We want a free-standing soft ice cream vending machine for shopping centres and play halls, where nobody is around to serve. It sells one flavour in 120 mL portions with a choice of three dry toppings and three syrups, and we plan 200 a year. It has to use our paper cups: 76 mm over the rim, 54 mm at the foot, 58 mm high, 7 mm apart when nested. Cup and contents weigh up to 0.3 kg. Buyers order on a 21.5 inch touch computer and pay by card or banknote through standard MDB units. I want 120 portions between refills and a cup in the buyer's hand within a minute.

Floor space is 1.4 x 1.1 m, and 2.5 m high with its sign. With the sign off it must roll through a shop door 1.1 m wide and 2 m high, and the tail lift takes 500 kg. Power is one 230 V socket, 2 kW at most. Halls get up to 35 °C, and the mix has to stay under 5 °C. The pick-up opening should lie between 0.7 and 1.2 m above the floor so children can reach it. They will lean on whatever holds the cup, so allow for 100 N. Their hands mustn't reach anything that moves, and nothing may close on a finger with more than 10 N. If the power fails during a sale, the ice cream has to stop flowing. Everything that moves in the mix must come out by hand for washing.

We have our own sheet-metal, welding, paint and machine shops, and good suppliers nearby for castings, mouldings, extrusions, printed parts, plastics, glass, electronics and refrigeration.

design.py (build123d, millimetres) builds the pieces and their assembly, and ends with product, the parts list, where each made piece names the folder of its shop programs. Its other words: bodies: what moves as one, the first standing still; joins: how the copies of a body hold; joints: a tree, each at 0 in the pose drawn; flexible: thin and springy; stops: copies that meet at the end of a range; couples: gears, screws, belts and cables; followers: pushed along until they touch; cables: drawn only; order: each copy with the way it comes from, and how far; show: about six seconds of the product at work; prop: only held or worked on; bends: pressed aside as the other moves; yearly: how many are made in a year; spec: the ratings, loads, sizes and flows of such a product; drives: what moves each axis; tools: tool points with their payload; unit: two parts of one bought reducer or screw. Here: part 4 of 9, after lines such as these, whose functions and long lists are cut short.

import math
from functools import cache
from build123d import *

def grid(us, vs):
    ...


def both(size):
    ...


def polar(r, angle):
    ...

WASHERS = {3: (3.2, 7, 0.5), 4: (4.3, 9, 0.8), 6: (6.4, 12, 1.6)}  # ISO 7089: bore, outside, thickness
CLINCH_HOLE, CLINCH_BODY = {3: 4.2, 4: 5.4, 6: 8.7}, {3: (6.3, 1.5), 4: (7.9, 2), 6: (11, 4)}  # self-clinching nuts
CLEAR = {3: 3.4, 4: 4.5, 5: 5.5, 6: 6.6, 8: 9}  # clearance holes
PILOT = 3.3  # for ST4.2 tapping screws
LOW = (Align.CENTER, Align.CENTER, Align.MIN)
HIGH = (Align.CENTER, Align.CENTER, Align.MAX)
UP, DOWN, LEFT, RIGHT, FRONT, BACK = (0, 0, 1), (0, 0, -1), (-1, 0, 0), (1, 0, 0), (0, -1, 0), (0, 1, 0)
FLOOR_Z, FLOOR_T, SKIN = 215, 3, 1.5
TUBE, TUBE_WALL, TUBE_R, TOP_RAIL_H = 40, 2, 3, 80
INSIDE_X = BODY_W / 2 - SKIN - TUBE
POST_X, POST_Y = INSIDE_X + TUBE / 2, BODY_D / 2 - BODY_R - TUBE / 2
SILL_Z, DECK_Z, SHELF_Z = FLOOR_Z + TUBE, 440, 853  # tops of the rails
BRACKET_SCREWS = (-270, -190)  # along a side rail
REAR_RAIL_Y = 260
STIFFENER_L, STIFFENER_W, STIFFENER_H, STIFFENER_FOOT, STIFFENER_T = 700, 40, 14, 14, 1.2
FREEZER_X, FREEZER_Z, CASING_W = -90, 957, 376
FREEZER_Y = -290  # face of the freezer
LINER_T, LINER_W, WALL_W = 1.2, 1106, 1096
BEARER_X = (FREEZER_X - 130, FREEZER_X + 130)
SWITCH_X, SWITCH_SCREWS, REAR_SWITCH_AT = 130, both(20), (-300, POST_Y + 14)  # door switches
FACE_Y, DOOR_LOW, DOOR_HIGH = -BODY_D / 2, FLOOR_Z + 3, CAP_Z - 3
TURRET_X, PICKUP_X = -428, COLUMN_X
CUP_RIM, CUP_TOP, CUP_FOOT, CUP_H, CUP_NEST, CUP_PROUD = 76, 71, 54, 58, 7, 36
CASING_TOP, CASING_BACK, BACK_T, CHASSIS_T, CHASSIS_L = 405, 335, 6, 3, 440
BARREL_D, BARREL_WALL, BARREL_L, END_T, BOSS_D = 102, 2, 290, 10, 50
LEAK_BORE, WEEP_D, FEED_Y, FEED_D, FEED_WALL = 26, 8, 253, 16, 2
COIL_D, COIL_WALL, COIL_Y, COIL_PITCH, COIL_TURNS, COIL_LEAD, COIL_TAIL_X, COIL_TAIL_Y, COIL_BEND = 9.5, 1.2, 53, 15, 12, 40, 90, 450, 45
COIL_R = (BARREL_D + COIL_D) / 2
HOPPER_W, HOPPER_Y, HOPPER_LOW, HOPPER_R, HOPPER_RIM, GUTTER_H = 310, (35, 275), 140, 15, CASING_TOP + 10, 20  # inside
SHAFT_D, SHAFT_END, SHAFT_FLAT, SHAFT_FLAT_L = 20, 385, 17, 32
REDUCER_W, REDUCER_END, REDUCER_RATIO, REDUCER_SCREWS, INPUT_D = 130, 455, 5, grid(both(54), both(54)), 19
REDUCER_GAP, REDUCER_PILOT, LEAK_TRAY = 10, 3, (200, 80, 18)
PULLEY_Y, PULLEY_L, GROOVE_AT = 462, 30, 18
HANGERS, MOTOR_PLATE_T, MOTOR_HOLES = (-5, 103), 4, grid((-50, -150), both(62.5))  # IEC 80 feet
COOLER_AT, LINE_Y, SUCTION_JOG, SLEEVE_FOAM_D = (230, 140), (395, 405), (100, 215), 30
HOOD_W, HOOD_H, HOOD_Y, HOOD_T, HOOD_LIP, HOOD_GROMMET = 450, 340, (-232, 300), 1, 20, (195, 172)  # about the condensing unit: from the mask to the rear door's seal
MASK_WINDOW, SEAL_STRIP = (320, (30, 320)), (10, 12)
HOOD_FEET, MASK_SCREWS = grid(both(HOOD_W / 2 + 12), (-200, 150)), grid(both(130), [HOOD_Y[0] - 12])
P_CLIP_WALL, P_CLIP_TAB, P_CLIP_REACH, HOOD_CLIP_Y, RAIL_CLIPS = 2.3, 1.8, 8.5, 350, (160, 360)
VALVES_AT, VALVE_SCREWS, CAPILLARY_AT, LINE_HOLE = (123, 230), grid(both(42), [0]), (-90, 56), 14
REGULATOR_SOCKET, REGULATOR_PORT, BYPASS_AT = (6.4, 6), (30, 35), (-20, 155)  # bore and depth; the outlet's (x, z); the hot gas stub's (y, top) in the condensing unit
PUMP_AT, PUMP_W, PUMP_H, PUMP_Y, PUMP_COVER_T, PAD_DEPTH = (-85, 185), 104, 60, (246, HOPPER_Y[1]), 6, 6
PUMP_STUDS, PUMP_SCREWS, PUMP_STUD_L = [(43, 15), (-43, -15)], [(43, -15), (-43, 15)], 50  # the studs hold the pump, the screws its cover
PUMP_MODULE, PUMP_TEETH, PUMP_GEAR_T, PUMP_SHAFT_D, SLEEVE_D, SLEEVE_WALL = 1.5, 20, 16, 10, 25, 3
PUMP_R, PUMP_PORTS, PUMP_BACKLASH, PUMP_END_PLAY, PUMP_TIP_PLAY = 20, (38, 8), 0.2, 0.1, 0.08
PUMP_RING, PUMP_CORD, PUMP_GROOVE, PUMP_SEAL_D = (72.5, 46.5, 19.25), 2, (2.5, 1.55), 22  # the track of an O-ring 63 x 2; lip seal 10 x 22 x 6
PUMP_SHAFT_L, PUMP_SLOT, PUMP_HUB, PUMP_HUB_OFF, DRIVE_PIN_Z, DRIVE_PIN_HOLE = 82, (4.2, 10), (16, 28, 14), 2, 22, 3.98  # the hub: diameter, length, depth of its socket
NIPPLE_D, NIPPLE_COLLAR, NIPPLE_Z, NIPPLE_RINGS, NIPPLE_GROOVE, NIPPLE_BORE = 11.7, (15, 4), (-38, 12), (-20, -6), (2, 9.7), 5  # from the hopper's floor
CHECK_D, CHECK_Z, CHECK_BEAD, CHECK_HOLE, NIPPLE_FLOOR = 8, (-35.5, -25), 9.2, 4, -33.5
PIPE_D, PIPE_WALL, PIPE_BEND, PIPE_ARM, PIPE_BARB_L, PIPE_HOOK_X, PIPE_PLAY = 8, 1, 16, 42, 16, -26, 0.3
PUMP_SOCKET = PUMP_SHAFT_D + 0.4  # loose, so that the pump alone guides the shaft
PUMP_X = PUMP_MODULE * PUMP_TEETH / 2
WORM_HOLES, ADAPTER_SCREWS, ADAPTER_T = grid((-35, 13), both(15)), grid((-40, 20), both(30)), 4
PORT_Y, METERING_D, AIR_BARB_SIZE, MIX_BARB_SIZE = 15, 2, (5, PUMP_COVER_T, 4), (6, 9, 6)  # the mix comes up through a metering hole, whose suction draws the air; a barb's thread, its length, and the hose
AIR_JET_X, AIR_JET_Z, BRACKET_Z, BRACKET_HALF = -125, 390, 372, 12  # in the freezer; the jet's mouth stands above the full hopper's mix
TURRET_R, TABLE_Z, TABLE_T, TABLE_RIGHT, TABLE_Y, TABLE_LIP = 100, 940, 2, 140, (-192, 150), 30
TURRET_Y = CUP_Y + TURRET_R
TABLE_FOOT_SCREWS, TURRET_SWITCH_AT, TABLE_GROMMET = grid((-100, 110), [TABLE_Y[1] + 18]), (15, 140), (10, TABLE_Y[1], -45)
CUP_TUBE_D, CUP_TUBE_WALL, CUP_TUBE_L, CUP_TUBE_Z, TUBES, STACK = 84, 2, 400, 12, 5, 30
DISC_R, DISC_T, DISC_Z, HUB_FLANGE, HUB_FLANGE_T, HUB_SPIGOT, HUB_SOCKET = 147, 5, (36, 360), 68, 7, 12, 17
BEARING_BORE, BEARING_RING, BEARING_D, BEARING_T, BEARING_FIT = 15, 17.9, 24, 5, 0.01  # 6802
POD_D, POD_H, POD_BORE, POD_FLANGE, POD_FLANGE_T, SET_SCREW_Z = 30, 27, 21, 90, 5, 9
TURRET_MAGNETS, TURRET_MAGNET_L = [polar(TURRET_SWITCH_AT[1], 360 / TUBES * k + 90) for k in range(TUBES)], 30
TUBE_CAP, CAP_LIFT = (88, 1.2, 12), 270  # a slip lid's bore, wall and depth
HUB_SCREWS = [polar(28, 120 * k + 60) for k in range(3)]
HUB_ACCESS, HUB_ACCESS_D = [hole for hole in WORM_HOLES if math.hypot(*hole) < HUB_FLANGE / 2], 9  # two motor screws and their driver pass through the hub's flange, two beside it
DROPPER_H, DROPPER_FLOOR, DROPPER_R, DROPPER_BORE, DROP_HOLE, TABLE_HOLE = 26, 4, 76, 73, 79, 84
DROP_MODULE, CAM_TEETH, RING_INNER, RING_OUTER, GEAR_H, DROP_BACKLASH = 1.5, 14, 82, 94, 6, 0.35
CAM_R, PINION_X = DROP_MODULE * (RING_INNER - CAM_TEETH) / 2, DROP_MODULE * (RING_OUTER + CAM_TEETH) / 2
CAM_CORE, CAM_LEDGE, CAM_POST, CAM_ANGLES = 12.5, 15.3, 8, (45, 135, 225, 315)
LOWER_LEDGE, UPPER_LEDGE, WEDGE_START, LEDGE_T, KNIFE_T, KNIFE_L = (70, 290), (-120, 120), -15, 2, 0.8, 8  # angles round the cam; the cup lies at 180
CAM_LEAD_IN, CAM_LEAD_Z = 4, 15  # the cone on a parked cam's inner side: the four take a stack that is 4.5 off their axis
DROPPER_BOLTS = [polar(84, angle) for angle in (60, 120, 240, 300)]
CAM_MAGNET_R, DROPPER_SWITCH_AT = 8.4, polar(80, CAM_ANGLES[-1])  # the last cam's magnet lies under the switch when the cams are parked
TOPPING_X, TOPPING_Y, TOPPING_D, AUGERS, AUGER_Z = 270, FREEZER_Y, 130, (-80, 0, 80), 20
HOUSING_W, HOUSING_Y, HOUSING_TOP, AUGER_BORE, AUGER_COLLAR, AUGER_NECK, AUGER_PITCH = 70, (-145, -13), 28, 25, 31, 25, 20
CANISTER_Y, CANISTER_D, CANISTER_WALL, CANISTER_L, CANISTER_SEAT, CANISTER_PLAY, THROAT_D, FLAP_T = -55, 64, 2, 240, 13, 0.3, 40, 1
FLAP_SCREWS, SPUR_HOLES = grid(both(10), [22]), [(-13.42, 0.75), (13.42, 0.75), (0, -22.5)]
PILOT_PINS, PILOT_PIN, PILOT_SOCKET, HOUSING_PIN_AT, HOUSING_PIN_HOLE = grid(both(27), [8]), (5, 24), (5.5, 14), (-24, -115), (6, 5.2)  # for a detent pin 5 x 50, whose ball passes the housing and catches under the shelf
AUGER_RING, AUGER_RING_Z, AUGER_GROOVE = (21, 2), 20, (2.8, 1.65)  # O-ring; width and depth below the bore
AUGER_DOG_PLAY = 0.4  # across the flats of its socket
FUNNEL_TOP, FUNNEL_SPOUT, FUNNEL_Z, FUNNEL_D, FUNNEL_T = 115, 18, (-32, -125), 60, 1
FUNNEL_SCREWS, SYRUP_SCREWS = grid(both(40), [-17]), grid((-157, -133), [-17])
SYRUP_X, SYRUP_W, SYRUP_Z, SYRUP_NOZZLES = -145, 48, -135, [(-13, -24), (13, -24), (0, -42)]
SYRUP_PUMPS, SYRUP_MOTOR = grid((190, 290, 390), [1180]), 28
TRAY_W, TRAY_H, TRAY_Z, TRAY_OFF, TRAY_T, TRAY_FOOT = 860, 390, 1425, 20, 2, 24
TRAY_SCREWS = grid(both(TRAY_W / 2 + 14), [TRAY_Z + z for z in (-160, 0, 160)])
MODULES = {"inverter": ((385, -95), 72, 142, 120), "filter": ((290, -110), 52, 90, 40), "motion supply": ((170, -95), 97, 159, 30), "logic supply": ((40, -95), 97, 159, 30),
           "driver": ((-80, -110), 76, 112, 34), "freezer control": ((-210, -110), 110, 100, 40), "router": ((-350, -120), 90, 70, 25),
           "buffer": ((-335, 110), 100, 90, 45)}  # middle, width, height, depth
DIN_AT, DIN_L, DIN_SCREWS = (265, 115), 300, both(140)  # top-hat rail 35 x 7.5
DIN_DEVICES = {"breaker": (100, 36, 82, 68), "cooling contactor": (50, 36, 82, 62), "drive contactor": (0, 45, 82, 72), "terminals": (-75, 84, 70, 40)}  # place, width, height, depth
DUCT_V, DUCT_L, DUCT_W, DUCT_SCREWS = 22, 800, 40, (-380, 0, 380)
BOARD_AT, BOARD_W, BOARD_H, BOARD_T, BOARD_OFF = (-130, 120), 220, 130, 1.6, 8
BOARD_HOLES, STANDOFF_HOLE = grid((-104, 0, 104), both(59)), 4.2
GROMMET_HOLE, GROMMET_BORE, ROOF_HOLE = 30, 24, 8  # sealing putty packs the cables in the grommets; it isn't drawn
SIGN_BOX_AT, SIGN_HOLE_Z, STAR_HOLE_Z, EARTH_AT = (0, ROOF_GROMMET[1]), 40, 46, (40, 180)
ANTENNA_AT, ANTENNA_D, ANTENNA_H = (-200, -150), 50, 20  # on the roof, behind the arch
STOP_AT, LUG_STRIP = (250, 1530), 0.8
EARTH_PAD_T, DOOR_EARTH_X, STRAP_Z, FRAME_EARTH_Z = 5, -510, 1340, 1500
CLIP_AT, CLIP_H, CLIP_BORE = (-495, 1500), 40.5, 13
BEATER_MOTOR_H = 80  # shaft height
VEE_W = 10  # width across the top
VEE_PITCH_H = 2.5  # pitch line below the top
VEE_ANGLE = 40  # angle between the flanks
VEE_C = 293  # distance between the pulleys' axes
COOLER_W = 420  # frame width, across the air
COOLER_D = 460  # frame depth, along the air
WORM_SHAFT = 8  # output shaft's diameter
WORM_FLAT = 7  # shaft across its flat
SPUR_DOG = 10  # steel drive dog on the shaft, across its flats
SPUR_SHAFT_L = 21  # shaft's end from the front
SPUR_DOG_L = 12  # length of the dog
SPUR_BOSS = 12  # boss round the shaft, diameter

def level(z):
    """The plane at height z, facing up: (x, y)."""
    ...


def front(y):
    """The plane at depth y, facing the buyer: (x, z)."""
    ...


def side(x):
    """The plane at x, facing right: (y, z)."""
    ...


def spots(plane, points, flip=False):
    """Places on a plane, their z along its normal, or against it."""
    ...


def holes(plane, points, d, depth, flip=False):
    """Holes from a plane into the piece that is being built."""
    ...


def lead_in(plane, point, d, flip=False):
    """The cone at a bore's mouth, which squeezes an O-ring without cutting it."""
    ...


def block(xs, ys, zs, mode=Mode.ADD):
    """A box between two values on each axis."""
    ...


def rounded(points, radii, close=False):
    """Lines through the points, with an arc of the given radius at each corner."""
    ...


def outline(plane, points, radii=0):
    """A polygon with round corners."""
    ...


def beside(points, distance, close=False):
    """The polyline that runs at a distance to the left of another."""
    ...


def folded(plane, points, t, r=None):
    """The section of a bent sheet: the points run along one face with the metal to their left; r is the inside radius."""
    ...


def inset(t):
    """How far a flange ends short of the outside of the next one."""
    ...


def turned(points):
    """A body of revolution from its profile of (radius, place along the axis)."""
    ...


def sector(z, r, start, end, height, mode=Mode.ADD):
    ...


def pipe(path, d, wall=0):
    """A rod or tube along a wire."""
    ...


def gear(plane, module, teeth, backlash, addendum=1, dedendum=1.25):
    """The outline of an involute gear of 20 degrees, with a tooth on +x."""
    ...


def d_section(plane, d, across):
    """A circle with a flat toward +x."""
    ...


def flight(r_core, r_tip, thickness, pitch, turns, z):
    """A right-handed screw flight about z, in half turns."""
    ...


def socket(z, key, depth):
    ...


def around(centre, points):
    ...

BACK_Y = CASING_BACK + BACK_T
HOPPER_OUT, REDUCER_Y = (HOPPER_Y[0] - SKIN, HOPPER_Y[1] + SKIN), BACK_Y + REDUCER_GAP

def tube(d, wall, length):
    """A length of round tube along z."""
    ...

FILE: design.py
@cache
def make_reducer_case():
    with BuildPart() as case:
        with BuildSketch(level(REDUCER_Y)):
            RectangleRounded(REDUCER_W, REDUCER_W, 10)
        extrude(amount=10)
        turned([(0, REDUCER_Y), (55, REDUCER_Y), (55, REDUCER_END - 22), (32, REDUCER_END - 14), (32, REDUCER_END), (0, REDUCER_END)])
        holes(level(REDUCER_END), [(0, 0)], INPUT_D + 0.1, REDUCER_END)
        holes(level(REDUCER_Y), [(0, 0)], 36.1, 47.2, True)
        holes(level(REDUCER_Y), [(0, 0)], BOSS_D + 0.1, REDUCER_PILOT + 0.5, True)
        holes(level(REDUCER_Y + 10), REDUCER_SCREWS, CLEAR[6], 10)
    return case.part


@cache
def make_reducer_output():
    mouth = REDUCER_Y + REDUCER_PILOT + 0.7
    with BuildPart() as output:
        turned([(0, mouth), (18, mouth), (18, REDUCER_Y + 47), (0, REDUCER_Y + 47)])
        extrude(d_section(level(mouth), SHAFT_D + 0.1, SHAFT_FLAT + 0.1), amount=SHAFT_END + 0.1 - mouth, mode=Mode.SUBTRACT)  # its floor takes the beater's thrust
    return output.part


@cache
def make_reducer_input():
    with BuildPart() as shaft:
        turned([(0, REDUCER_Y + 47.5), (INPUT_D / 2, REDUCER_Y + 47.5), (INPUT_D / 2, REDUCER_END + 40), (0, REDUCER_END + 40)])
        block((0, INPUT_D / 2 + 2.5), both(3), (PULLEY_Y, PULLEY_Y + PULLEY_L))  # key 6 x 6
    return shaft.part


@cache
def make_v_pulley(d):
    top, root, slope = d / 2 + VEE_PITCH_H, d / 2 - 7, math.tan(math.radians(VEE_ANGLE / 2))
    wide, narrow = VEE_W / 2, VEE_W / 2 - (top - root) * slope
    with BuildPart() as pulley:
        turned([(INPUT_D / 2, 0), (19, 0), (19, GROOVE_AT - 8), (top, GROOVE_AT - 8), (top, GROOVE_AT - wide), (root, GROOVE_AT - narrow), (root, GROOVE_AT + narrow), (top, GROOVE_AT + wide), (top, GROOVE_AT + 8),
                (19, GROOVE_AT + 8), (19, PULLEY_L), (INPUT_D / 2, PULLEY_L)])
        block((0, INPUT_D / 2 + 2.8), both(3.01), (0, PULLEY_L), Mode.SUBTRACT)  # keyway
        holes(side(19), [(0, 6)], 6, 8)
    return pulley.part


MOTOR_Y, MOTOR_Z = FREEZER_Y + PULLEY_Y - 2, FREEZER_Z - VEE_C + BEATER_MOTOR_H  # shaft shoulder, feet


@cache
def make_motor_plate():
    with BuildPart() as plate:
        extrude(outline(Plane.XY, [(-150, -25), (150, -25), (150, 135), (-150, 135)], 8), amount=MOTOR_PLATE_T)
        holes(level(MOTOR_PLATE_T), [(x, MOTOR_Y + y) for y, x in MOTOR_HOLES] + around((-FREEZER_X, 0), grid(BEARER_X, HANGERS)), CLEAR[8], MOTOR_PLATE_T)
    return plate.part


@cache
def make_valve_block():
    with BuildPart() as valves:
        Box(100, 24, 4, align=LOW)
        block(both(32), both(11), (4, 26))
        holes(level(4), VALVE_SCREWS, CLEAR[4], 4)
        for x in both(18):  # coils and outlets
            block((x - 14, x + 14), (11, 41), (2, 28))
            with Locations(Location((x, -17, 15), (90, 0, 0))):
                Cylinder(3.2, 12)
        Cylinder(3.2, 50, align=LOW)  # inlet
    return valves.part


@cache
def make_regulator():
    """An angle valve with solder ends, from the end of the tube that it sits on; its spring is set under the cap."""
    (bore, depth), (reach, port) = REGULATOR_SOCKET, REGULATOR_PORT
    with BuildPart() as valve:
        turned([(bore / 2, -depth), (bore / 2 + 1, -depth), (bore / 2 + 1, port - 15), (12, port - 15), (12, port + 15), (10, port + 15), (10, port + 58), (8, port + 60), (0, port + 60), (0, 0), (bore / 2, 0)])
        with Locations(*spots(side(0), [(0, port)])):
            Cylinder(bore / 2 + 1, reach, align=LOW)
    return valve.part


LINES = {"liquid": (8, 0.75, 20), "suction": (12, 1.2, 30)}  # diameter, wall, bend radius
LINE_X, CLIPPED = [COOLER_AT[0] + x for x in both(COOLER_W / 2 - 13)], (LINES["liquid"][0], SLEEVE_FOAM_D)


def clip_screw(d):
    """From the axis of a line to its clip's screw."""
    return d / 2 + P_CLIP_REACH


def line_points(name):
    """The refrigerant lines, from the condensing unit's stubs, over which they slide 10 mm. Clipped to the hood and the rear rail, they ring well above the compressor's 48 Hz."""
    k = list(LINES).index(name)
    x, stub, stand = LINE_X[k], COOLER_AT[1] + COOLER_D / 2 - 10, CLIPPED[k] / 2 + P_CLIP_WALL
    low, hood, rail = FLOOR_Z + (80, 140)[k], FLOOR_Z + HOOD_H + stand, REAR_RAIL_Y + TUBE / 2 + stand
    start = [(x, stub, low), (x, LINE_Y[k], low), (x, LINE_Y[k], hood), (x, rail, hood)]
    if name == "liquid":
        return [*start, (x, rail, FREEZER_Z + VALVES_AT[1]), (x, FREEZER_Y + BACK_Y + 40, FREEZER_Z + VALVES_AT[1])]
    (u, v), run, tail, z = SUCTION_JOG, SHELF_Z - TUBE / 2 - clip_screw(SLEEVE_FOAM_D), FREEZER_X + COIL_TAIL_X, FREEZER_Z + COIL_R
    return [*start, (x, rail, run), (u, rail, run), (u, rail, z), (u, v, z), (tail, v, z), (tail, FREEZER_Y + COIL_TAIL_Y - 10, z)]


@cache
def make_liquid_line():
    with BuildPart() as line:
        pipe(Wire(rounded(line_points("liquid"), LINES["liquid"][2])), *LINES["liquid"][:2])
    return line.part


@cache
def make_suction_line():
    with BuildPart() as line:
        pipe(Wire(rounded(line_points("suction"), LINES["suction"][2])), *LINES["suction"][:2])
    return line.part


@cache
def make_suction_sleeve():
    """It stops short of both joints, which are soldered with it in place."""
    d, _, radius = LINES["suction"]
    with BuildPart() as sleeve:
        pipe(Wire(rounded(line_points("suction"), radius)[3:-3]), SLEEVE_FOAM_D, (SLEEVE_FOAM_D - d) / 2 - 0.1)
    return sleeve.part


@cache
def make_p_clip(d):
    """The line runs along y; band and rubber lining are drawn as one"""
    r = d / 2 + P_CLIP_WALL
    with BuildPart() as clip:
        block((0, clip_screw(d) + 6), both(6), (0, P_CLIP_TAB))
        with Locations(*spots(Plane.XZ, [(0, r)])):
            Cylinder(r, 12)
        holes(front(-6), [(0, r)], d, 12)
        holes(level(P_CLIP_TAB), [(clip_screw(d), 0)], 5.3, P_CLIP_TAB)
    return clip.part


HOOD_CLIPS = [(x - COOLER_AT[0], HOOD_CLIP_Y - COOLER_AT[1]) for x in LINE_X]
HOOD_CLIP_SCREWS = [(x + way * clip_screw(d), y) for (x, y), d, way in zip(HOOD_CLIPS, CLIPPED, (1, -1))]


@cache
def make_air_hood():
    """It leads the condenser's warm air to the rear door's slots, so that none comes back to the inlet."""
    half, (mask, end), sill = HOOD_W / 2, HOOD_Y, POST_Y - TUBE / 2 - 2 - COOLER_AT[1]
    with BuildPart() as hood:
        section = [(half + HOOD_LIP, HOOD_T), (half, HOOD_T), (half, HOOD_H), (-half, HOOD_H), (-half, HOOD_T), (-half - HOOD_LIP, HOOD_T)]
        extrude(folded(front(end), section, HOOD_T), amount=end - mask + HOOD_LIP)
        block(both(HOOD_W), (sill, end), (0, TUBE + 2), Mode.SUBTRACT)
        for (x, _), y, d in zip(HOOD_CLIPS, LINE_Y, CLIPPED):  # the lines slide in from behind
            block((x - d / 2 - 2, x + d / 2 + 2), (y - COOLER_AT[1] - d - 8, end), (HOOD_H - HOOD_T, HOOD_H), Mode.SUBTRACT)
        holes(level(HOOD_T), HOOD_FEET, CLEAR[6], HOOD_T)
        holes(level(HOOD_H), MASK_SCREWS, CLEAR[5], HOOD_T)
        holes(level(HOOD_H), HOOD_CLIP_SCREWS, PILOT, HOOD_T)
        holes(side(half), [HOOD_GROMMET], GROMMET_HOLE, HOOD_T)
    return hood.part


@cache
def make_air_mask():
    """It closes the hood round the condenser's face."""
    y, top, (w, heights) = HOOD_Y[0], HOOD_H - HOOD_T, MASK_WINDOW
    with BuildPart() as mask:
        extrude(folded(Plane.YZ, [(y - HOOD_LIP, 0), (y + HOOD_T, 0), (y + HOOD_T, top), (y - HOOD_LIP, top)], HOOD_T), amount=HOOD_W / 2 - inset(HOOD_T), both=True)
        block(both(w / 2), (y, y + HOOD_T), heights, Mode.SUBTRACT)
        holes(level(HOOD_T), MASK_SCREWS, CLEAR[6], HOOD_T)
        holes(level(top), MASK_SCREWS, PILOT, HOOD_T)
    return mask.part


@cache
def make_inlet_seal():
    (w, (low, high)), (strip, t) = MASK_WINDOW, SEAL_STRIP
    with BuildPart() as seal:
        for grow, mode in ((strip - 1, Mode.ADD), (-1, Mode.SUBTRACT)):
            block(both(w / 2 + grow), (0, t), (low - grow, high + grow), mode)
    return seal.part


@cache
def make_outlet_seal():
    strip, t = SEAL_STRIP
    with BuildPart() as seal:
        for grow, mode in ((strip / 2, Mode.ADD), (-strip / 2, Mode.SUBTRACT)):
            block(both(HOOD_W / 2 + grow), (-t, 0), (TUBE + 2, HOOD_H + grow), mode)
    return seal.part


# ---- Mix pump; z runs to the front. With two knurled nuts off, it slides from its studs and shaft as one unit ----

PUMP_T, PUMP_GEAR_D = PUMP_Y[1] - PUMP_Y[0], PUMP_MODULE * (PUMP_TEETH + 2)
PORT_DEPTH, PIPE_TOP = PUMP_Y[1] - FEED_Y, BRACKET_Z - PIPE_PLAY - PIPE_D / 2 - HOPPER_LOW  # the outlet lies in line with the feed pipe
PUMP_SHAFT_Z = BACK_Y + ADAPTER_T - PUMP_Y[0] - 0.5 - PUMP_SHAFT_L  # from the motor's face


def pump_blank(t):
    with BuildSketch() as blank:
        RectangleRounded(PUMP_W, PUMP_H, PUMP_R)
    extrude(blank.sketch, amount=t)


@cache
def make_pump_pad():
    """Welded into the hopper's back and ground flush with it; its studs are welded on, so that no thread is hollow in the mix."""
    with BuildPart() as pad:
        pump_blank(PAD_DEPTH)
        holes(level(PAD_DEPTH), [(PUMP_X, 0)], PUMP_SEAL_D, PAD_DEPTH)
    return pad.part


@cache
def make_pump_sleeve():
    with BuildPart() as sleeve:
        tube(SLEEVE_D, SLEEVE_WALL, CASING_BACK - HOPPER_Y[1] - PAD_DEPTH)
    return sleeve.part


@cache
def make_pump_body():
    top, ports = level(PUMP_T), [(0, PORT_DEPTH)]
    with BuildPart() as body:
        pump_blank(PUMP_T)
        with BuildSketch(top):
            with Locations(*grid(both(PUMP_X), [0])):
                Circle(PUMP_GEAR_D / 2 + PUMP_TIP_PLAY)
            SlotOverall(*PUMP_PORTS, rotation=90)
        extrude(amount=-PUMP_GEAR_T, mode=Mode.SUBTRACT)
        with BuildSketch(top):
            for grow, mode in ((PUMP_GROOVE[0], Mode.ADD), (-PUMP_GROOVE[0], Mode.SUBTRACT)):
                RectangleRounded(PUMP_RING[0] + grow, PUMP_RING[1] + grow, PUMP_RING[2] + grow / 2, mode=mode)
        extrude(amount=-PUMP_GROOVE[1], mode=Mode.SUBTRACT)
        holes(top, [(PUMP_X, 0)], PUMP_SHAFT_D + 0.1, PUMP_T)
        holes(top, [(-PUMP_X, 0)], PUMP_SHAFT_D - 0.05, PUMP_T)
        holes(top, PUMP_STUDS, CLEAR[6], PUMP_T)  # they pass the studs' flanges
        holes(top, PUMP_SCREWS, 5, PUMP_T)
        holes(front(-PUMP_H / 2), ports, METERING_D, PUMP_H / 2 - PORT_Y)
        holes(front(PUMP_H / 2), ports, MIX_BARB_SIZE[0], PUMP_H / 2 - PORT_Y, True)
    return body.part


@cache
def make_pump_cover():
    with BuildPart() as cover:
        pump_blank(PUMP_COVER_T)
        holes(level(PUMP_COVER_T), PUMP_STUDS + PUMP_SCREWS, CLEAR[5], PUMP_COVER_T)
        holes(level(PUMP_COVER_T), grid([0], both(PORT_Y)), 5, PUMP_COVER_T)  # air into the inlet; the relief valve over the outlet
    return cover.part


@cache
def make_idler_gear():
    with BuildPart() as wheel:
        extrude(gear(Plane.XY, PUMP_MODULE, PUMP_TEETH, PUMP_BACKLASH), amount=PUMP_GEAR_T - PUMP_END_PLAY)
        holes(Plane.XY, [(0, 0)], PUMP_SHAFT_D + 0.1, PUMP_GEAR_T, True)
    return wheel.part


@cache
def make_drive_gear():
    with BuildPart() as wheel:
        extrude(gear(Plane.XY, PUMP_MODULE, PUMP_TEETH, PUMP_BACKLASH), amount=PUMP_GEAR_T - PUMP_END_PLAY)
        extrude(d_section(Plane.XY, PUMP_SHAFT_D + 0.1, PUMP_SHAFT_D - 0.9), amount=PUMP_GEAR_T, mode=Mode.SUBTRACT)
    return wheel.part


@cache
def make_pump_shaft():
    """Its slot lies loose over the hub's pin. With the pump off it stands 28 out of the wall, and pulls out by hand."""
    r = PUMP_SHAFT_D / 2
    with BuildPart() as shaft:
        turned([(0, 0), (r - 1, 0), (r, 1), (r, PUMP_SHAFT_L - 0.6), (r - 0.6, PUMP_SHAFT_L), (0, PUMP_SHAFT_L)])
        block((r - 1, r), both(r), (PUMP_SHAFT_L - PUMP_GEAR_T, PUMP_SHAFT_L), Mode.SUBTRACT)
        block(both(r), both(PUMP_SLOT[0] / 2), (0, PUMP_SLOT[1]), Mode.SUBTRACT)
    return shaft.part


@cache
def make_pump_hub():
    (d, length, depth), bore, seat = PUMP_HUB, WORM_SHAFT / 2 + 0.025, PUMP_SOCKET / 2
    with BuildPart() as hub:
        turned([(bore, 0), (d / 2 - 0.5, 0), (d / 2, 0.5), (d / 2, length), (seat + 1, length), (seat, length - 1), (seat, length - depth), (bore, length - depth)])
        holes(side(d / 2), [(0, 7)], 4, 6)
        holes(side(d / 2), [(0, DRIVE_PIN_Z)], DRIVE_PIN_HOLE, d)
    return hub.part


@cache
def make_pump_seal():
    r, lip = PUMP_SEAL_D / 2, PUMP_SHAFT_D / 2 - 0.2
    with BuildPart() as seal:
        turned([(r, 0), (r, PAD_DEPTH), (r - 1.2, PAD_DEPTH), (r - 1.2, 1.5), (lip + 1.8, 1.5), (lip + 1.4, PAD_DEPTH - 1), (lip, PAD_DEPTH - 2), (lip + 1, 0)])
    return seal.part


@cache
def make_pump_ring():
    """As it lies in its groove."""
    w, h, r = PUMP_RING
    with BuildPart() as ring:
        pipe(Wire(rounded([(-w / 2, -h / 2), (w / 2, -h / 2), (w / 2, h / 2), (-w / 2, h / 2)], r, close=True)), PUMP_CORD)
    return ring.part


@cache
def make_feed_nipple():
    """It plugs the feed tube. The ring over its cross hole is the check valve; with the nipple pulled up by its pipe, the hopper drains."""
    r, (low, high), (width, root), (collar, height) = NIPPLE_D / 2, NIPPLE_Z, NIPPLE_GROOVE, NIPPLE_COLLAR
    grooves = [point for z in NIPPLE_RINGS for point in ((r, z - width / 2), (root / 2, z - width / 2), (root / 2, z + width / 2), (r, z + width / 2))]
    with BuildPart() as nipple:
        turned([(0, low), (CHECK_BEAD / 2 - 0.6, low), (CHECK_BEAD / 2, low + 0.6), (CHECK_BEAD / 2, CHECK_Z[0]), (CHECK_D / 2, CHECK_Z[0]), (CHECK_D / 2, CHECK_Z[1]), (r - 0.6, CHECK_Z[1]), (r, CHECK_Z[1] + 0.6),
                *grooves, (r, 0), (collar / 2, 0), (collar / 2, height), (PIPE_D / 2, height + (collar - PIPE_D) / 2), (PIPE_D / 2, high), (0, high)])
        holes(level(high), [(0, 0)], NIPPLE_BORE, high - NIPPLE_FLOOR)
        holes(side(r), [(0, sum(CHECK_Z) / 2)], CHECK_HOLE, NIPPLE_D)
    return nipple.part


def feed_pipe_path():
    return rounded([(0, 0, NIPPLE_Z[1]), (0, 0, PIPE_TOP), (-PIPE_ARM, 0, PIPE_TOP)], PIPE_BEND)


@cache
def make_feed_pipe():
    """It is the nipple's handle. A quarter turn swings its arm under the hook, which holds it against the cylinder's pressure."""
    with BuildPart() as feed:
        pipe(Wire(feed_pipe_path()), PIPE_D, PIPE_WALL)
    return feed.part


def barb(hose, low, high):
    """A hose's seat, as a profile from its root to its tip."""
    return [(hose / 2, low), (hose / 2, high - 5), (hose / 2 + 0.4, high - 5), (hose / 2 - 0.2, high), (0, high)]


@cache
def make_pipe_barb():
    with BuildPart() as tail:
        turned([(0, 0), (PIPE_D / 2, 0), (PIPE_D / 2, 4), *barb(MIX_BARB_SIZE[2], 4, PIPE_BARB_L)])
        holes(level(PIPE_BARB_L), [(0, 0)], 4.5, PIPE_BARB_L)
    return tail.part


@cache
def make_check_ring():
    with BuildPart() as ring:
        tube(CHECK_D + 2, 1.2, CHECK_Z[1] - CHECK_Z[0] - 0.5)
    return ring.part


def sunk_holes(plane, points, depth):
    with Locations(*spots(plane, points)):
        Cylinder(CLEAR[4] / 2, depth, align=HIGH, mode=Mode.SUBTRACT)
        Cone(2, 4.55, 2.55, align=HIGH, mode=Mode.SUBTRACT)


@cache
def make_pump_motor_plate():
    with BuildPart() as plate:
        extrude(outline(Plane.XY, [(-50, -38), (30, -38), (30, 38), (-50, 38)], 5), amount=ADAPTER_T)
        with BuildSketch():
            Circle(9)
            Rectangle(5, 30, align=(Align.CENTER, Align.MAX))  # what passes the seal weeps out here
        extrude(amount=ADAPTER_T, mode=Mode.SUBTRACT)
        holes(level(ADAPTER_T), ADAPTER_SCREWS, CLEAR[4], ADAPTER_T)
        sunk_holes(level(ADAPTER_T), WORM_HOLES, ADAPTER_T)
    return plate.part


@cache
def make_relief_valve():
    with BuildPart() as valve:
        with BuildSketch():
            RegularPolygon(5, 6, major_radius=False)
        extrude(amount=22)
        Cylinder(2.5, PUMP_COVER_T, align=HIGH)
        holes(level(22), [(0, 0)], 4, 3)  # it spills back into the hopper
    return valve.part


@cache
def make_barb(d, thread, hose):
    with BuildPart() as tail:
        with BuildSketch():
            RegularPolygon(d - 1, 6, major_radius=False)
        extrude(amount=4)
        Cylinder(d / 2, thread, align=HIGH)
        turned([(0, 4), *barb(hose, 4, 14)])
        holes(level(14), [(0, 0)], d - 2.5, thread + 14)
    return tail.part


def hopper_bracket():
    extrude(folded(Plane.YZ, [(-BRACKET_HALF, 0), (PORT_DEPTH, 0), (PORT_DEPTH, 24)], SKIN), amount=BRACKET_HALF, both=True)


@cache
def make_pipe_hook():
    with BuildPart() as hook:
        hopper_bracket()
    return hook.part


@cache
def make_air_jet_bracket():
    with BuildPart() as bracket:
        hopper_bracket()
        holes(level(SKIN), [(0, 0)], 8.2, SKIN)
    return bracket.part


# ---- Cup turret and dropper ----

TUBE_SPOTS = [polar(TURRET_R, 360 / TUBES * k - 90) for k in range(TUBES)]
TABLE_LEFT, TABLE_LOW = -INSIDE_X - TURRET_X, SHELF_Z + LINER_T + TABLE_T - TABLE_Z
TABLE_SIDE_SCREWS = [(y - TURRET_Y, SHELF_Z - TUBE / 2 - TABLE_Z) for y in BRACKET_SCREWS]
WORM_REARWARD = [(y, -x) for x, y in WORM_HOLES]  # its holes when the motor points to the back
TABLE_SWITCHES = [TURRET_SWITCH_AT, *around((0, -TURRET_R), [DROPPER_SWITCH_AT])]
CAM_H = DROPPER_H - DROPPER_FLOOR - 0.4


@cache
def make_table():
    (near, far), gap, low = TABLE_Y, inset(TABLE_T), TABLE_SIDE_SCREWS[0][1] - 13
    with BuildPart() as table:
        extrude(folded(side(TABLE_LEFT + gap), [(far + 30, TABLE_LOW), (far, TABLE_LOW), (far, 0), (near, 0), (near, -TABLE_LIP)], TABLE_T), amount=TABLE_RIGHT - TABLE_LEFT - 2 * gap)
        extrude(folded(front(far - gap), [(TABLE_RIGHT, -TABLE_LIP), (TABLE_RIGHT, 0), (TABLE_LEFT, 0), (TABLE_LEFT, -TABLE_LIP)], TABLE_T), amount=far - near - 2 * gap)
        extrude(outline(side(TABLE_LEFT), [(-155, -TABLE_LIP), (-75, low), (55, low), (75, -TABLE_LIP)], [0, 8, 8, 0]), amount=TABLE_T)  # gusset
        holes(Plane.XY, [(0, -TURRET_R)], TABLE_HOLE, TABLE_T)
        holes(Plane.XY, [(0, 0)], POD_BORE, TABLE_T)
        holes(Plane.XY, WORM_REARWARD + around((0, -TURRET_R), DROPPER_BOLTS), CLEAR[4], TABLE_T)
        holes(Plane.XY, TABLE_SWITCHES, CLINCH_HOLE[3], TABLE_T)
        holes(front(far - TABLE_T), [TABLE_GROMMET[::2]], GROMMET_HOLE, TABLE_T)
        holes(level(TABLE_LOW), TABLE_FOOT_SCREWS, CLEAR[5], TABLE_T)
        holes(side(TABLE_LEFT + TABLE_T), TABLE_SIDE_SCREWS, CLEAR[5], TABLE_T)
    return table.part


@cache
def make_turret_pod():
    """Its two ball bearings take the magazine's weight and knocks off the motor's shaft."""
    seat, bore, r = (BEARING_D - BEARING_FIT) / 2, POD_BORE / 2, POD_D / 2
    with BuildPart() as pod:
        turned([(seat + 0.3, 0), (POD_FLANGE / 2, 0), (POD_FLANGE / 2, POD_FLANGE_T), (r, POD_FLANGE_T), (r, POD_H - 0.5), (r - 0.5, POD_H), (seat + 0.3, POD_H), (seat, POD_H - 0.3),
                (seat, POD_H - BEARING_T), (bore, POD_H - BEARING_T), (bore, BEARING_T), (seat, BEARING_T), (seat, 0.3)])
        holes(level(POD_FLANGE_T), WORM_REARWARD, CLEAR[4], POD_FLANGE_T)
        holes(front(-r), [(0, SET_SCREW_Z)], CLEAR[4], r)  # for the set screw and its key
    return pod.part


@cache
def make_bearing_ring(bore, outside):
    with BuildPart() as ring:
        tube(outside, (outside - bore) / 2, BEARING_T)
    return ring.part


@cache
def make_turret_hub():
    top, bore, r, neck = DISC_Z[0], WORM_SHAFT / 2 + 0.015, (BEARING_BORE + BEARING_FIT) / 2, BEARING_RING / 2 - 0.2
    with BuildPart() as hub:
        turned([(bore + 0.5, 0), (r - 0.5, 0), (r, 0.5), (r, POD_H), (neck, POD_H), (neck, top - HUB_FLANGE_T), (HUB_FLANGE / 2, top - HUB_FLANGE_T), (HUB_FLANGE / 2, top), (HUB_SPIGOT / 2, top),
                (HUB_SPIGOT / 2, top + 3.5), (HUB_SPIGOT / 2 - 0.5, top + 4), (0, top + 4), (0, HUB_SOCKET), (bore, HUB_SOCKET), (bore, 0.5)])
        holes(level(top), HUB_SCREWS, 4, HUB_FLANGE_T)
        holes(level(top), HUB_ACCESS, HUB_ACCESS_D, HUB_FLANGE_T)
        holes(side(r), [(0, SET_SCREW_Z)], 4, r - 2)
    return hub.part


def disc_blank():
    Cylinder(DISC_R, DISC_T, align=LOW)
    holes(level(DISC_T), TUBE_SPOTS, CUP_TUBE_D + 0.2, DISC_T)


@cache
def make_lower_disc():
    with BuildPart() as disc:
        disc_blank()
        holes(level(DISC_T), [(0, 0)], HUB_SPIGOT + 0.2, DISC_T)
        holes(level(DISC_T), [(y, -x) for x, y in HUB_SCREWS], CLEAR[4], DISC_T)
        holes(level(DISC_T), TURRET_MAGNETS, 6.2, DISC_T)
    return disc.part


@cache
def make_upper_disc():
    with BuildPart() as disc:
        disc_blank()
        holes(level(DISC_T), [(0, 0)], 80, DISC_T)
    return disc.part


@cache
def make_cup_tube():
    with BuildPart() as sleeve:
        tube(CUP_TUBE_D, CUP_TUBE_WALL, CUP_TUBE_L)
    return sleeve.part


@cache
def make_tube_cap():
    r, (wall, depth) = TUBE_CAP[0] / 2, TUBE_CAP[1:]
    with BuildPart() as cap:
        turned([(0, 0), (r, 0), (r, -depth), (r + wall, -depth), (r + wall, wall), (0, wall)])
    return cap.part


@cache
def make_dropper_body():
    with BuildPart() as body:
        with BuildSketch():
            Circle(DROPPER_R)
            with Locations((PINION_X, 0)):
                Circle(16)
            with Locations(*DROPPER_BOLTS):
                Circle(10)
        extrude(amount=DROPPER_H)
        extrude(outline(Plane.XY, [(58, -22), (PINION_X + 23, -22), (PINION_X + 23, 44), (58, 44)], 6), amount=DROPPER_FLOOR)  # motor pad
        holes(level(DROPPER_H), [(0, 0)], 2 * DROPPER_BORE, DROPPER_H - DROPPER_FLOOR)
        holes(level(DROPPER_H), [(PINION_X, 0)], 26, DROPPER_H - DROPPER_FLOOR)
        motor = around((PINION_X, 0), WORM_REARWARD)
        holes(level(DROPPER_H), motor, 9.6, DROPPER_H - DROPPER_FLOOR)
        sunk_holes(level(DROPPER_FLOOR), motor, DROPPER_FLOOR)
        with Locations(*[polar(CAM_R, angle) for angle in CAM_ANGLES]):
            Cylinder(CAM_POST / 2, DROPPER_H - 1, align=LOW)
        holes(level(DROPPER_FLOOR), [(0, 0)], DROP_HOLE, DROPPER_FLOOR)
        holes(level(DROPPER_FLOOR), [(PINION_X, 0)], 14, DROPPER_FLOOR)
        holes(level(DROPPER_H), DROPPER_BOLTS, 4.8, DROPPER_H)
    return body.part


@cache
def make_cam_ring():
    with BuildPart() as ring:
        extrude(gear(Plane.XY, DROP_MODULE, RING_OUTER, DROP_BACKLASH, 0.9), amount=GEAR_H + 0.5)
        turned([(CAM_R + CAM_LEDGE + 1, GEAR_H + 0.5), (DROPPER_BORE - 0.25, GEAR_H + 0.5), (DROPPER_BORE - 0.25, GEAR_H + 4), (CAM_R + CAM_LEDGE + 1, GEAR_H + 4)])  # guide band
        extrude(gear(Plane.XY, DROP_MODULE, RING_INNER, -DROP_BACKLASH, 1.25, 0.65), amount=GEAR_H + 0.5, mode=Mode.SUBTRACT)
    return ring.part


def cut_along(angle, points):
    """Takes away a profile of (way round, height), along the radius at an angle."""
    radial = Vector(*polar(1, angle))
    extrude(outline(Plane((0, 0, 0), Vector(UP).cross(radial), radial), points), amount=2 * CAM_LEDGE, mode=Mode.SUBTRACT)


@cache
def make_dropper_cam():
    """Turning clockwise, its knife slips under the second cup's rim, the lower ledge ends, and the wedge pushes the lowest cup off."""
    top, low, high, wedge = CAM_H, GEAR_H + 1, GEAR_H + 1 + CUP_NEST, (WEDGE_START, LOWER_LEDGE[0])
    run = CAM_CORE * math.sin(math.radians(wedge[1] - wedge[0]) / 2)
    with BuildPart() as cam:
        sector(low, CAM_LEDGE, *wedge, CUP_NEST)
        cut_along(sum(wedge) / 2, [(-2 * run, low), (run, low), (-run, high), (-2 * run, high)])
        sector(low, CAM_LEDGE, *LOWER_LEDGE, LEDGE_T)  # carries the lowest cup
        sector(high, CAM_LEDGE, *UPPER_LEDGE, LEDGE_T)  # takes the stack meanwhile
        cut_along(UPPER_LEDGE[0], [(0, high + KNIFE_T), (KNIFE_L, high + LEDGE_T), (0, high + LEDGE_T)])
        turned([(0, low), (CAM_CORE, low), (CAM_CORE, top), (0, top)])
        cone = outline(Plane.XZ.rotated((0, 0, UPPER_LEDGE[1])), [(CAM_CORE, CAM_LEAD_Z), (CAM_CORE + 1, top), (CAM_CORE - CAM_LEAD_IN, top)])
        revolve(cone, Axis.Z, 360 + UPPER_LEDGE[0] - UPPER_LEDGE[1], mode=Mode.SUBTRACT)  # centres a new stack
        extrude(gear(Plane.XY, DROP_MODULE, CAM_TEETH, DROP_BACKLASH), amount=low)
        holes(level(top), [(0, 0)], CAM_POST + 0.5, top)
        holes(level(top), [(CAM_MAGNET_R, 0)], 5.2, 2.2)
    return cam.part


@cache
def make_dropper_pinion():
    with BuildPart() as pinion:
        extrude(gear(Plane.XY, DROP_MODULE, CAM_TEETH, DROP_BACKLASH), amount=GEAR_H)
        extrude(d_section(Plane.XY, WORM_SHAFT + 0.15, WORM_FLAT + 0.15), amount=GEAR_H, mode=Mode.SUBTRACT)
    return pinion.part


# ---- Toppings and syrup ----

SHELF_X = (FREEZER_X + CASING_W / 2 - TOPPING_X, INSIDE_X - TOPPING_X)
SHELF_SIDE_SCREWS = [(y - TOPPING_Y, -TABLE_T - TUBE / 2) for y in BRACKET_SCREWS]

@cache
def make_topping_shelf():
    (left, right), gap, wall = SHELF_X, inset(TABLE_T), TOPPING_D - TABLE_T
    with BuildPart() as shelf:
        extrude(folded(side(left + gap), [(wall, 55), (wall, 0), (0, 0), (0, -TABLE_LIP)], TABLE_T), amount=right - left - 2 * gap)
        extrude(folded(front(TOPPING_D - gap), [(right, -40), (right, 0), (left, 0), (left, -40)], TABLE_T), amount=TOPPING_D - 2 * gap)
        for x in AUGERS:
            holes(front(wall), [(x, AUGER_Z)], SPUR_BOSS + 0.5, TABLE_T)
            holes(front(wall), [(x + u, AUGER_Z - v) for u, v in SPUR_HOLES], CLEAR[3], TABLE_T)
            holes(front(wall), around((x, AUGER_Z), PILOT_PINS), PILOT_PIN[0] + 0.1, TABLE_T)  # the pilots are plug-welded from behind
            holes(Plane.XY, around((x, TOPPING_D), [HOUSING_PIN_AT]), HOUSING_PIN_HOLE[1], TABLE_T)
        holes(Plane.XZ, FUNNEL_SCREWS + SYRUP_SCREWS, CLINCH_HOLE[4], TABLE_T)
        holes(side(right), SHELF_SIDE_SCREWS, CLEAR[5], right - left)
    return shelf.part


@cache
def make_auger_housing():
    """With its canister cemented in, it is a closed box: with the detent pin pulled, it slides off pilots and motor, auger and topping inside."""
    mouth = front(HOUSING_Y[0])
    with BuildPart() as housing:
        block(both(HOUSING_W / 2), HOUSING_Y, (-AUGER_Z, HOUSING_TOP))
        holes(mouth, [(0, 0)], AUGER_BORE, HOUSING_Y[1] - HOUSING_Y[0])
        lead_in(front(HOUSING_Y[1]), (0, 0), AUGER_BORE, True)
        holes(level(HOUSING_TOP), [(0, CANISTER_Y)], CANISTER_D + CANISTER_PLAY, CANISTER_SEAT)
        holes(level(HOUSING_TOP), [(0, CANISTER_Y)], THROAT_D, HOUSING_TOP)
        holes(front(HOUSING_Y[1]), PILOT_PINS, *PILOT_SOCKET, True)
        holes(level(HOUSING_TOP), [HOUSING_PIN_AT], HOUSING_PIN_HOLE[0], HOUSING_TOP + AUGER_Z)
        holes(mouth, FLAP_SCREWS, 3, 9)
    return housing.part


@cache
def make_auger():
    """It slips onto the motor's hexagon dog. Its O-ring seals the bore and keeps it in the housing, out of which it is pulled by its collar for washing."""
    # it is of food-grade powder and vapour-smoothed
    end, collar, hub = -HOUSING_Y[0] - 1, -HOUSING_Y[1] - 0.5, AUGER_BORE / 2 - 0.3
    (near, far), root = [AUGER_RING_Z + z for z in both(AUGER_GROOVE[0] / 2)], AUGER_BORE / 2 - AUGER_GROOVE[1]
    with BuildPart() as auger:
        turned([(0, collar - 3), (AUGER_COLLAR / 2, collar - 3), (AUGER_COLLAR / 2, collar), (hub, collar), (hub, near), (root, near), (root, far), (hub, far), (hub, AUGER_NECK + 1),
                (4.5, AUGER_NECK + 1), (4.5, end), (0, end)])
        flight(4.5, AUGER_BORE / 2 - 0.6, 2.5, AUGER_PITCH, 5.5, AUGER_NECK + 5)
        socket(SPUR_SHAFT_L, SPUR_DOG + AUGER_DOG_PLAY, SPUR_DOG_L)
    return auger.part


@cache
def make_canister():
    with BuildPart() as canister:
        tube(CANISTER_D, CANISTER_WALL, CANISTER_L)
    return canister.part


@cache
def make_canister_lid():
    r = CANISTER_D / 2
    with BuildPart() as lid:
        turned([(0, -6), (r - 3, -6), (r - 2.2, -5), (r - 2.2, 0), (r + 2, 0), (r + 2, 4), (r + 1, 5), (0, 5)])
    return lid.part


@cache
def make_flap():
    with BuildPart() as flap:
        extrude(outline(Plane.XY, [(-17, -16), (17, -16), (17, 28), (-17, 28)], [10, 10, 2, 2]), amount=FLAP_T)
        holes(level(FLAP_T), FLAP_SCREWS, CLEAR[3], FLAP_T)
    return flap.part


def funnel_edges():
    return [((way * FUNNEL_SPOUT, FUNNEL_Z[1]), (way * FUNNEL_TOP, FUNNEL_Z[0])) for way in both(1)]


@cache
def make_funnel():
    (left_low, left_high), (right_low, right_high) = funnel_edges()
    with BuildPart() as funnel:
        extrude(outline(Plane.XZ, [left_high, left_low, right_low, right_high, (FUNNEL_TOP - 28, -4), (28 - FUNNEL_TOP, -4)]), amount=FUNNEL_T)
        for start, end in ((right_high, right_low), (left_low, left_high)):  # the sloping sides
            along = Vector(end[0] - start[0], 0, end[1] - start[1])
            edge = Plane((start[0], 0, start[1]), Vector(FRONT).cross(along), along)
            extrude(folded(edge, [(-5, 0), (2 * FUNNEL_T, 0), (2 * FUNNEL_T, FUNNEL_D)], FUNNEL_T), amount=along.length)
        holes(front(-FUNNEL_T), FUNNEL_SCREWS, CLEAR[4], FUNNEL_T)
    return funnel.part


@cache
def make_funnel_front():
    (left_low, left_high), (right_low, right_high) = funnel_edges()
    with BuildPart() as cheek:
        extrude(outline(Plane.XZ, beside([left_high, left_low, right_low, right_high], -2 * FUNNEL_T, True), 1), amount=FUNNEL_T)
    return cheek.part


@cache
def make_syrup_bracket():
    with BuildPart() as bracket:
        extrude(folded(Plane.YZ, [(-54, SYRUP_Z), (0, SYRUP_Z), (0, -5)], TABLE_T), amount=SYRUP_W / 2, both=True)
        holes(level(SYRUP_Z + TABLE_T), SYRUP_NOZZLES, 8.2, TABLE_T)
        holes(front(-TABLE_T), around((-SYRUP_X, 0), SYRUP_SCREWS), CLEAR[4], TABLE_T)
    return bracket.part


@cache
def make_syrup_nozzle():
    with BuildPart() as nozzle:
        turned([(1.5, -20), (2.5, -20), (4, -13), (4, 0), (6.5, 0), (6.5, 4), (2.5, 4), (2.5, 10), (3, 10), (2.2, 16), (1.5, 16)])
    return nozzle.part


@cache
def make_syrup_pump():
    with BuildPart() as pump:
        with BuildSketch():
            SlotOverall(90, 16)
        extrude(amount=3)
        turned([(0, -48), (SYRUP_MOTOR / 2, -48), (SYRUP_MOTOR / 2, 0), (28, 0), (28, 26), (25, 29), (0, 29)])
        with Locations(*spots(front(-26), grid(both(14), [16]))):
            Cylinder(3, 24)  # hose ports
        holes(level(26), [(0, 0)], 40, 20)
        holes(level(29), [(0, 0)], 5.1, 60)
        holes(level(3), grid(both(38), [0]), CLEAR[4], 3)
    return pump.part


@cache
def make_syrup_rotor():
    with BuildPart() as rotor:
        turned([(0, -30), (2.5, -30), (2.5, 6.2), (16, 6.2), (16, 9), (2.5, 9), (2.5, 29), (0, 29)])
        with Locations((0, 0, 9)), PolarLocations(12, 3):
            Cylinder(6, 16.8, align=LOW)
    return rotor.part


@cache
def make_syrup_bottle():
    with BuildPart() as bottle:
        revolve(outline(Plane.XZ, [(0, 0), (42, 0), (42, 180), (17, 205), (17, 225), (4, 225), (4, 222), (15.5, 222), (15.5, 204), (40.5, 179), (40.5, 1.5), (0, 1.5)], [0, 8, 16, 0, 2, 0, 0, 0, 0, 14.5, 6.5, 0]))
    return bottle.part


# ---- Electrics ----


def module_screws(name):
    centre, _, h, _ = MODULES[name]
    return around(centre, grid([0], both(h / 2 + 7)))


MODULE_SCREWS = [point for name in MODULES for point in module_screws(name)]
TRAY_RAIL_SCREWS, TRAY_DUCT_SCREWS = around(DIN_AT, grid(DIN_SCREWS, [0])), grid(DUCT_SCREWS, [DUCT_V])


@cache
def make_earth_pad():
    """Its face is masked when the weldment is coated."""
    with BuildPart() as pad:
        with BuildSketch():
            RectangleRounded(28, 28, 4)
        extrude(amount=EARTH_PAD_T)
        holes(level(EARTH_PAD_T), [(0, 0)], 4, EARTH_PAD_T)
    return pad.part


@cache
def make_earth_lug():
    with BuildPart() as lug:
        Cylinder(4, LUG_STRIP, align=LOW)
        block(both(2), (-14, 0), (0, LUG_STRIP))
        block(both(2), (-14, -8), (0, 4))  # crimp
        holes(level(LUG_STRIP), [(0, 0)], WASHERS[4][0], LUG_STRIP)
    return lug.part


@cache
def make_electrics_tray():
    half, foot, low = TRAY_W / 2, TRAY_W / 2 + TRAY_FOOT, -TRAY_OFF - TRAY_T
    with BuildPart() as tray:
        extrude(folded(Plane.XZ, [(-foot, low), (-half, low), (-half, -TRAY_T), (half, -TRAY_T), (half, low), (foot, low)], TRAY_T), amount=TRAY_H / 2, both=True)
        holes(Plane.XY, MODULE_SCREWS + TRAY_RAIL_SCREWS + TRAY_DUCT_SCREWS + [EARTH_AT], CLINCH_HOLE[4], TRAY_T)
        holes(Plane.XY, around(BOARD_AT, BOARD_HOLES), STANDOFF_HOLE, TRAY_T)
        holes(level(low + TRAY_T), [(x, z - TRAY_Z) for x, z in TRAY_SCREWS], CLINCH_HOLE[4], TRAY_T)
    return tray.part


@cache
def make_module(name):
    _, w, h, depth = MODULES[name]
    with BuildPart() as module:
        Box(24, h + 26, 2, align=LOW)  # mounting ears
        Box(w, h, depth, align=LOW)
        block(both(w / 2 - 4), (h / 2 - 14, h / 2), (depth - 12, depth), Mode.SUBTRACT)  # terminal shelf
        holes(level(depth - 12), [(9 * k, h / 2 - 7) for k in range(-2, 3)], 6, 2)
        with Locations((0, -8, depth)), GridLocations(1, 8, 1, int(h / 14)):
            Box(w - 20, 3, 1.5, align=HIGH, mode=Mode.SUBTRACT)  # vents
        holes(level(2), grid([0], both(h / 2 + 7)), CLEAR[4], 2)
    return module.part


@cache
def make_din_rail():
    with BuildPart() as rail:
        extrude(folded(Plane.YZ, [(-17.5, 6.5), (-13.5, 6.5), (-13.5, 0), (13.5, 0), (13.5, 6.5), (17.5, 6.5)], 1, 0.8), amount=DIN_L / 2, both=True)
        holes(level(1), grid(DIN_SCREWS, [0]), CLEAR[4], 1)
    return rail.part


@cache
def make_din_device(name):
    _, w, h, depth = DIN_DEVICES[name]
    with BuildPart() as device:
        block(both(w / 2), both(h / 2), (3, 0.7 * depth))
        block(both(w / 2), both(min(h / 2, 22)), (3, depth))
        block(both(w / 2), both(17.5), (6.5, 7.5), Mode.SUBTRACT)  # its foot clips over the rail
        block(both(w / 2), both(16), (3, 6.5), Mode.SUBTRACT)
        holes(level(0.7 * depth), grid(both(w / 4), both(h / 2 - 8)), 6, 3)
    return device.part


@cache
def make_duct():
    half = DUCT_W / 2
    with BuildPart() as duct:
        extrude(outline(Plane.YZ, [(-half, 0), (half, 0), (half, 30), (half - 2, 30), (half - 2, 2), (2 - half, 2), (2 - half, 30), (-half, 30)]), amount=DUCT_L / 2, both=True)
        with Locations((0, 0, 8)), GridLocations(25, 1, DUCT_L // 25, 1):
            Box(10, DUCT_W, 30, align=LOW, mode=Mode.SUBTRACT)
        holes(level(2), grid(DUCT_SCREWS, [0]), CLEAR[4], 2)
    return duct.part


@cache
def make_controller():
    with BuildPart() as board:
        Box(BOARD_W, BOARD_H, BOARD_T, align=LOW)
        holes(level(BOARD_T), BOARD_HOLES, 3.2, BOARD_T)
    return board.part


@cache
def make_standoff(d, length):
    with BuildPart() as standoff:
        tube(d + 1.2, 0.6, length)
    return standoff.part


@cache
def make_cable_clip(height):
    with BuildPart() as clip:
        Box(14, 20, 2, align=LOW)
        block(both(2), both(4), (2, height))
        with BuildSketch(Plane.XZ):
            with Locations((0, height)):
                Circle(CLIP_BORE / 2 + 1.2)
        extrude(amount=4, both=True)
        holes(front(-4), [(0, height)], CLIP_BORE, 8)
    return clip.part


@cache
def make_grommet(t, hole=GROMMET_HOLE, inside=GROMMET_BORE):
    bore, waist, lip = inside / 2, hole / 2, hole / 2 + 2
    with BuildPart() as grommet:
        turned([(bore, -t - 2), (waist - 1, -t - 2), (waist + 0.8, -t), (waist, -t), (waist, 0), (lip, 0), (lip - 1, 2.5), (bore, 2.5)])
    return grommet.part


@cache
def make_gland():
    with BuildPart() as gland:
        turned([(5, -12), (10, -12), (10, 0), (12, 0), (12, 18), (8, 26), (5, 26)])
        with BuildSketch():
            RegularPolygon(12.5, 6, major_radius=False)
            Circle(5, mode=Mode.SUBTRACT)
        extrude(amount=5)
    return gland.part


@cache
def make_gland_nut():
    with BuildPart() as nut:
        with BuildSketch():
            RegularPolygon(13, 6, major_radius=False)
            Circle(10, mode=Mode.SUBTRACT)
        extrude(amount=6)
    return nut.part


@cache
def make_sign_box():
    with BuildPart() as box:
        with BuildSketch():
            RectangleRounded(50, 40, 4)
        extrude(amount=20)
    return box.part


@cache
def make_antenna():
    """The router's antenna stands outside the steel cabinet."""
    with BuildPart() as antenna:
        Cylinder(ANTENNA_D / 2, ANTENNA_H, align=LOW)
        fillet(antenna.edges().group_by(Axis.Z)[-1], 5)
    return antenna.part


@cache
def make_mains_plug():
    with BuildPart() as plug:
        turned([(0, 0), (6, 0), (8, 22), (18, 36), (18, 58), (0, 58)])
        with Locations((0, 0, 58)), GridLocations(19, 1, 2, 1):
            Cylinder(2.4, 19, align=LOW)
    return plug.part


@cache
def make_stop_station():
    with BuildPart() as station:
        Box(100, 20, 3, align=LOW)
        with BuildSketch():
            RectangleRounded(68, 68, 6)
        extrude(amount=52)
        holes(level(3), grid(both(42), [0]), CLEAR[4], 3)
    return station.part


@cache
def make_stop_button():
    with BuildPart() as button:
        revolve(outline(Plane.XZ, [(0, 52), (14, 52), (14, 70), (20, 70), (20, 82), (0, 84)], [0, 0, 0, 0, 6, 0]))
    return button.part


@cache
def make_door_switch():
    with BuildPart() as switch:
        Box(54, 24, 3, align=LOW)
        block(both(13), (-15, 30), (0, 26))
        holes(level(3), grid(SWITCH_SCREWS, [0]), CLEAR[4], 3)
        with Locations(*spots(front(-15), [(0, 14)])):
            Cylinder(4, -FACE_Y - POST_Y - 15 - SKIN - STIFFENER_H, align=LOW)  # plunger, as the shut door presses it in
    return switch.part
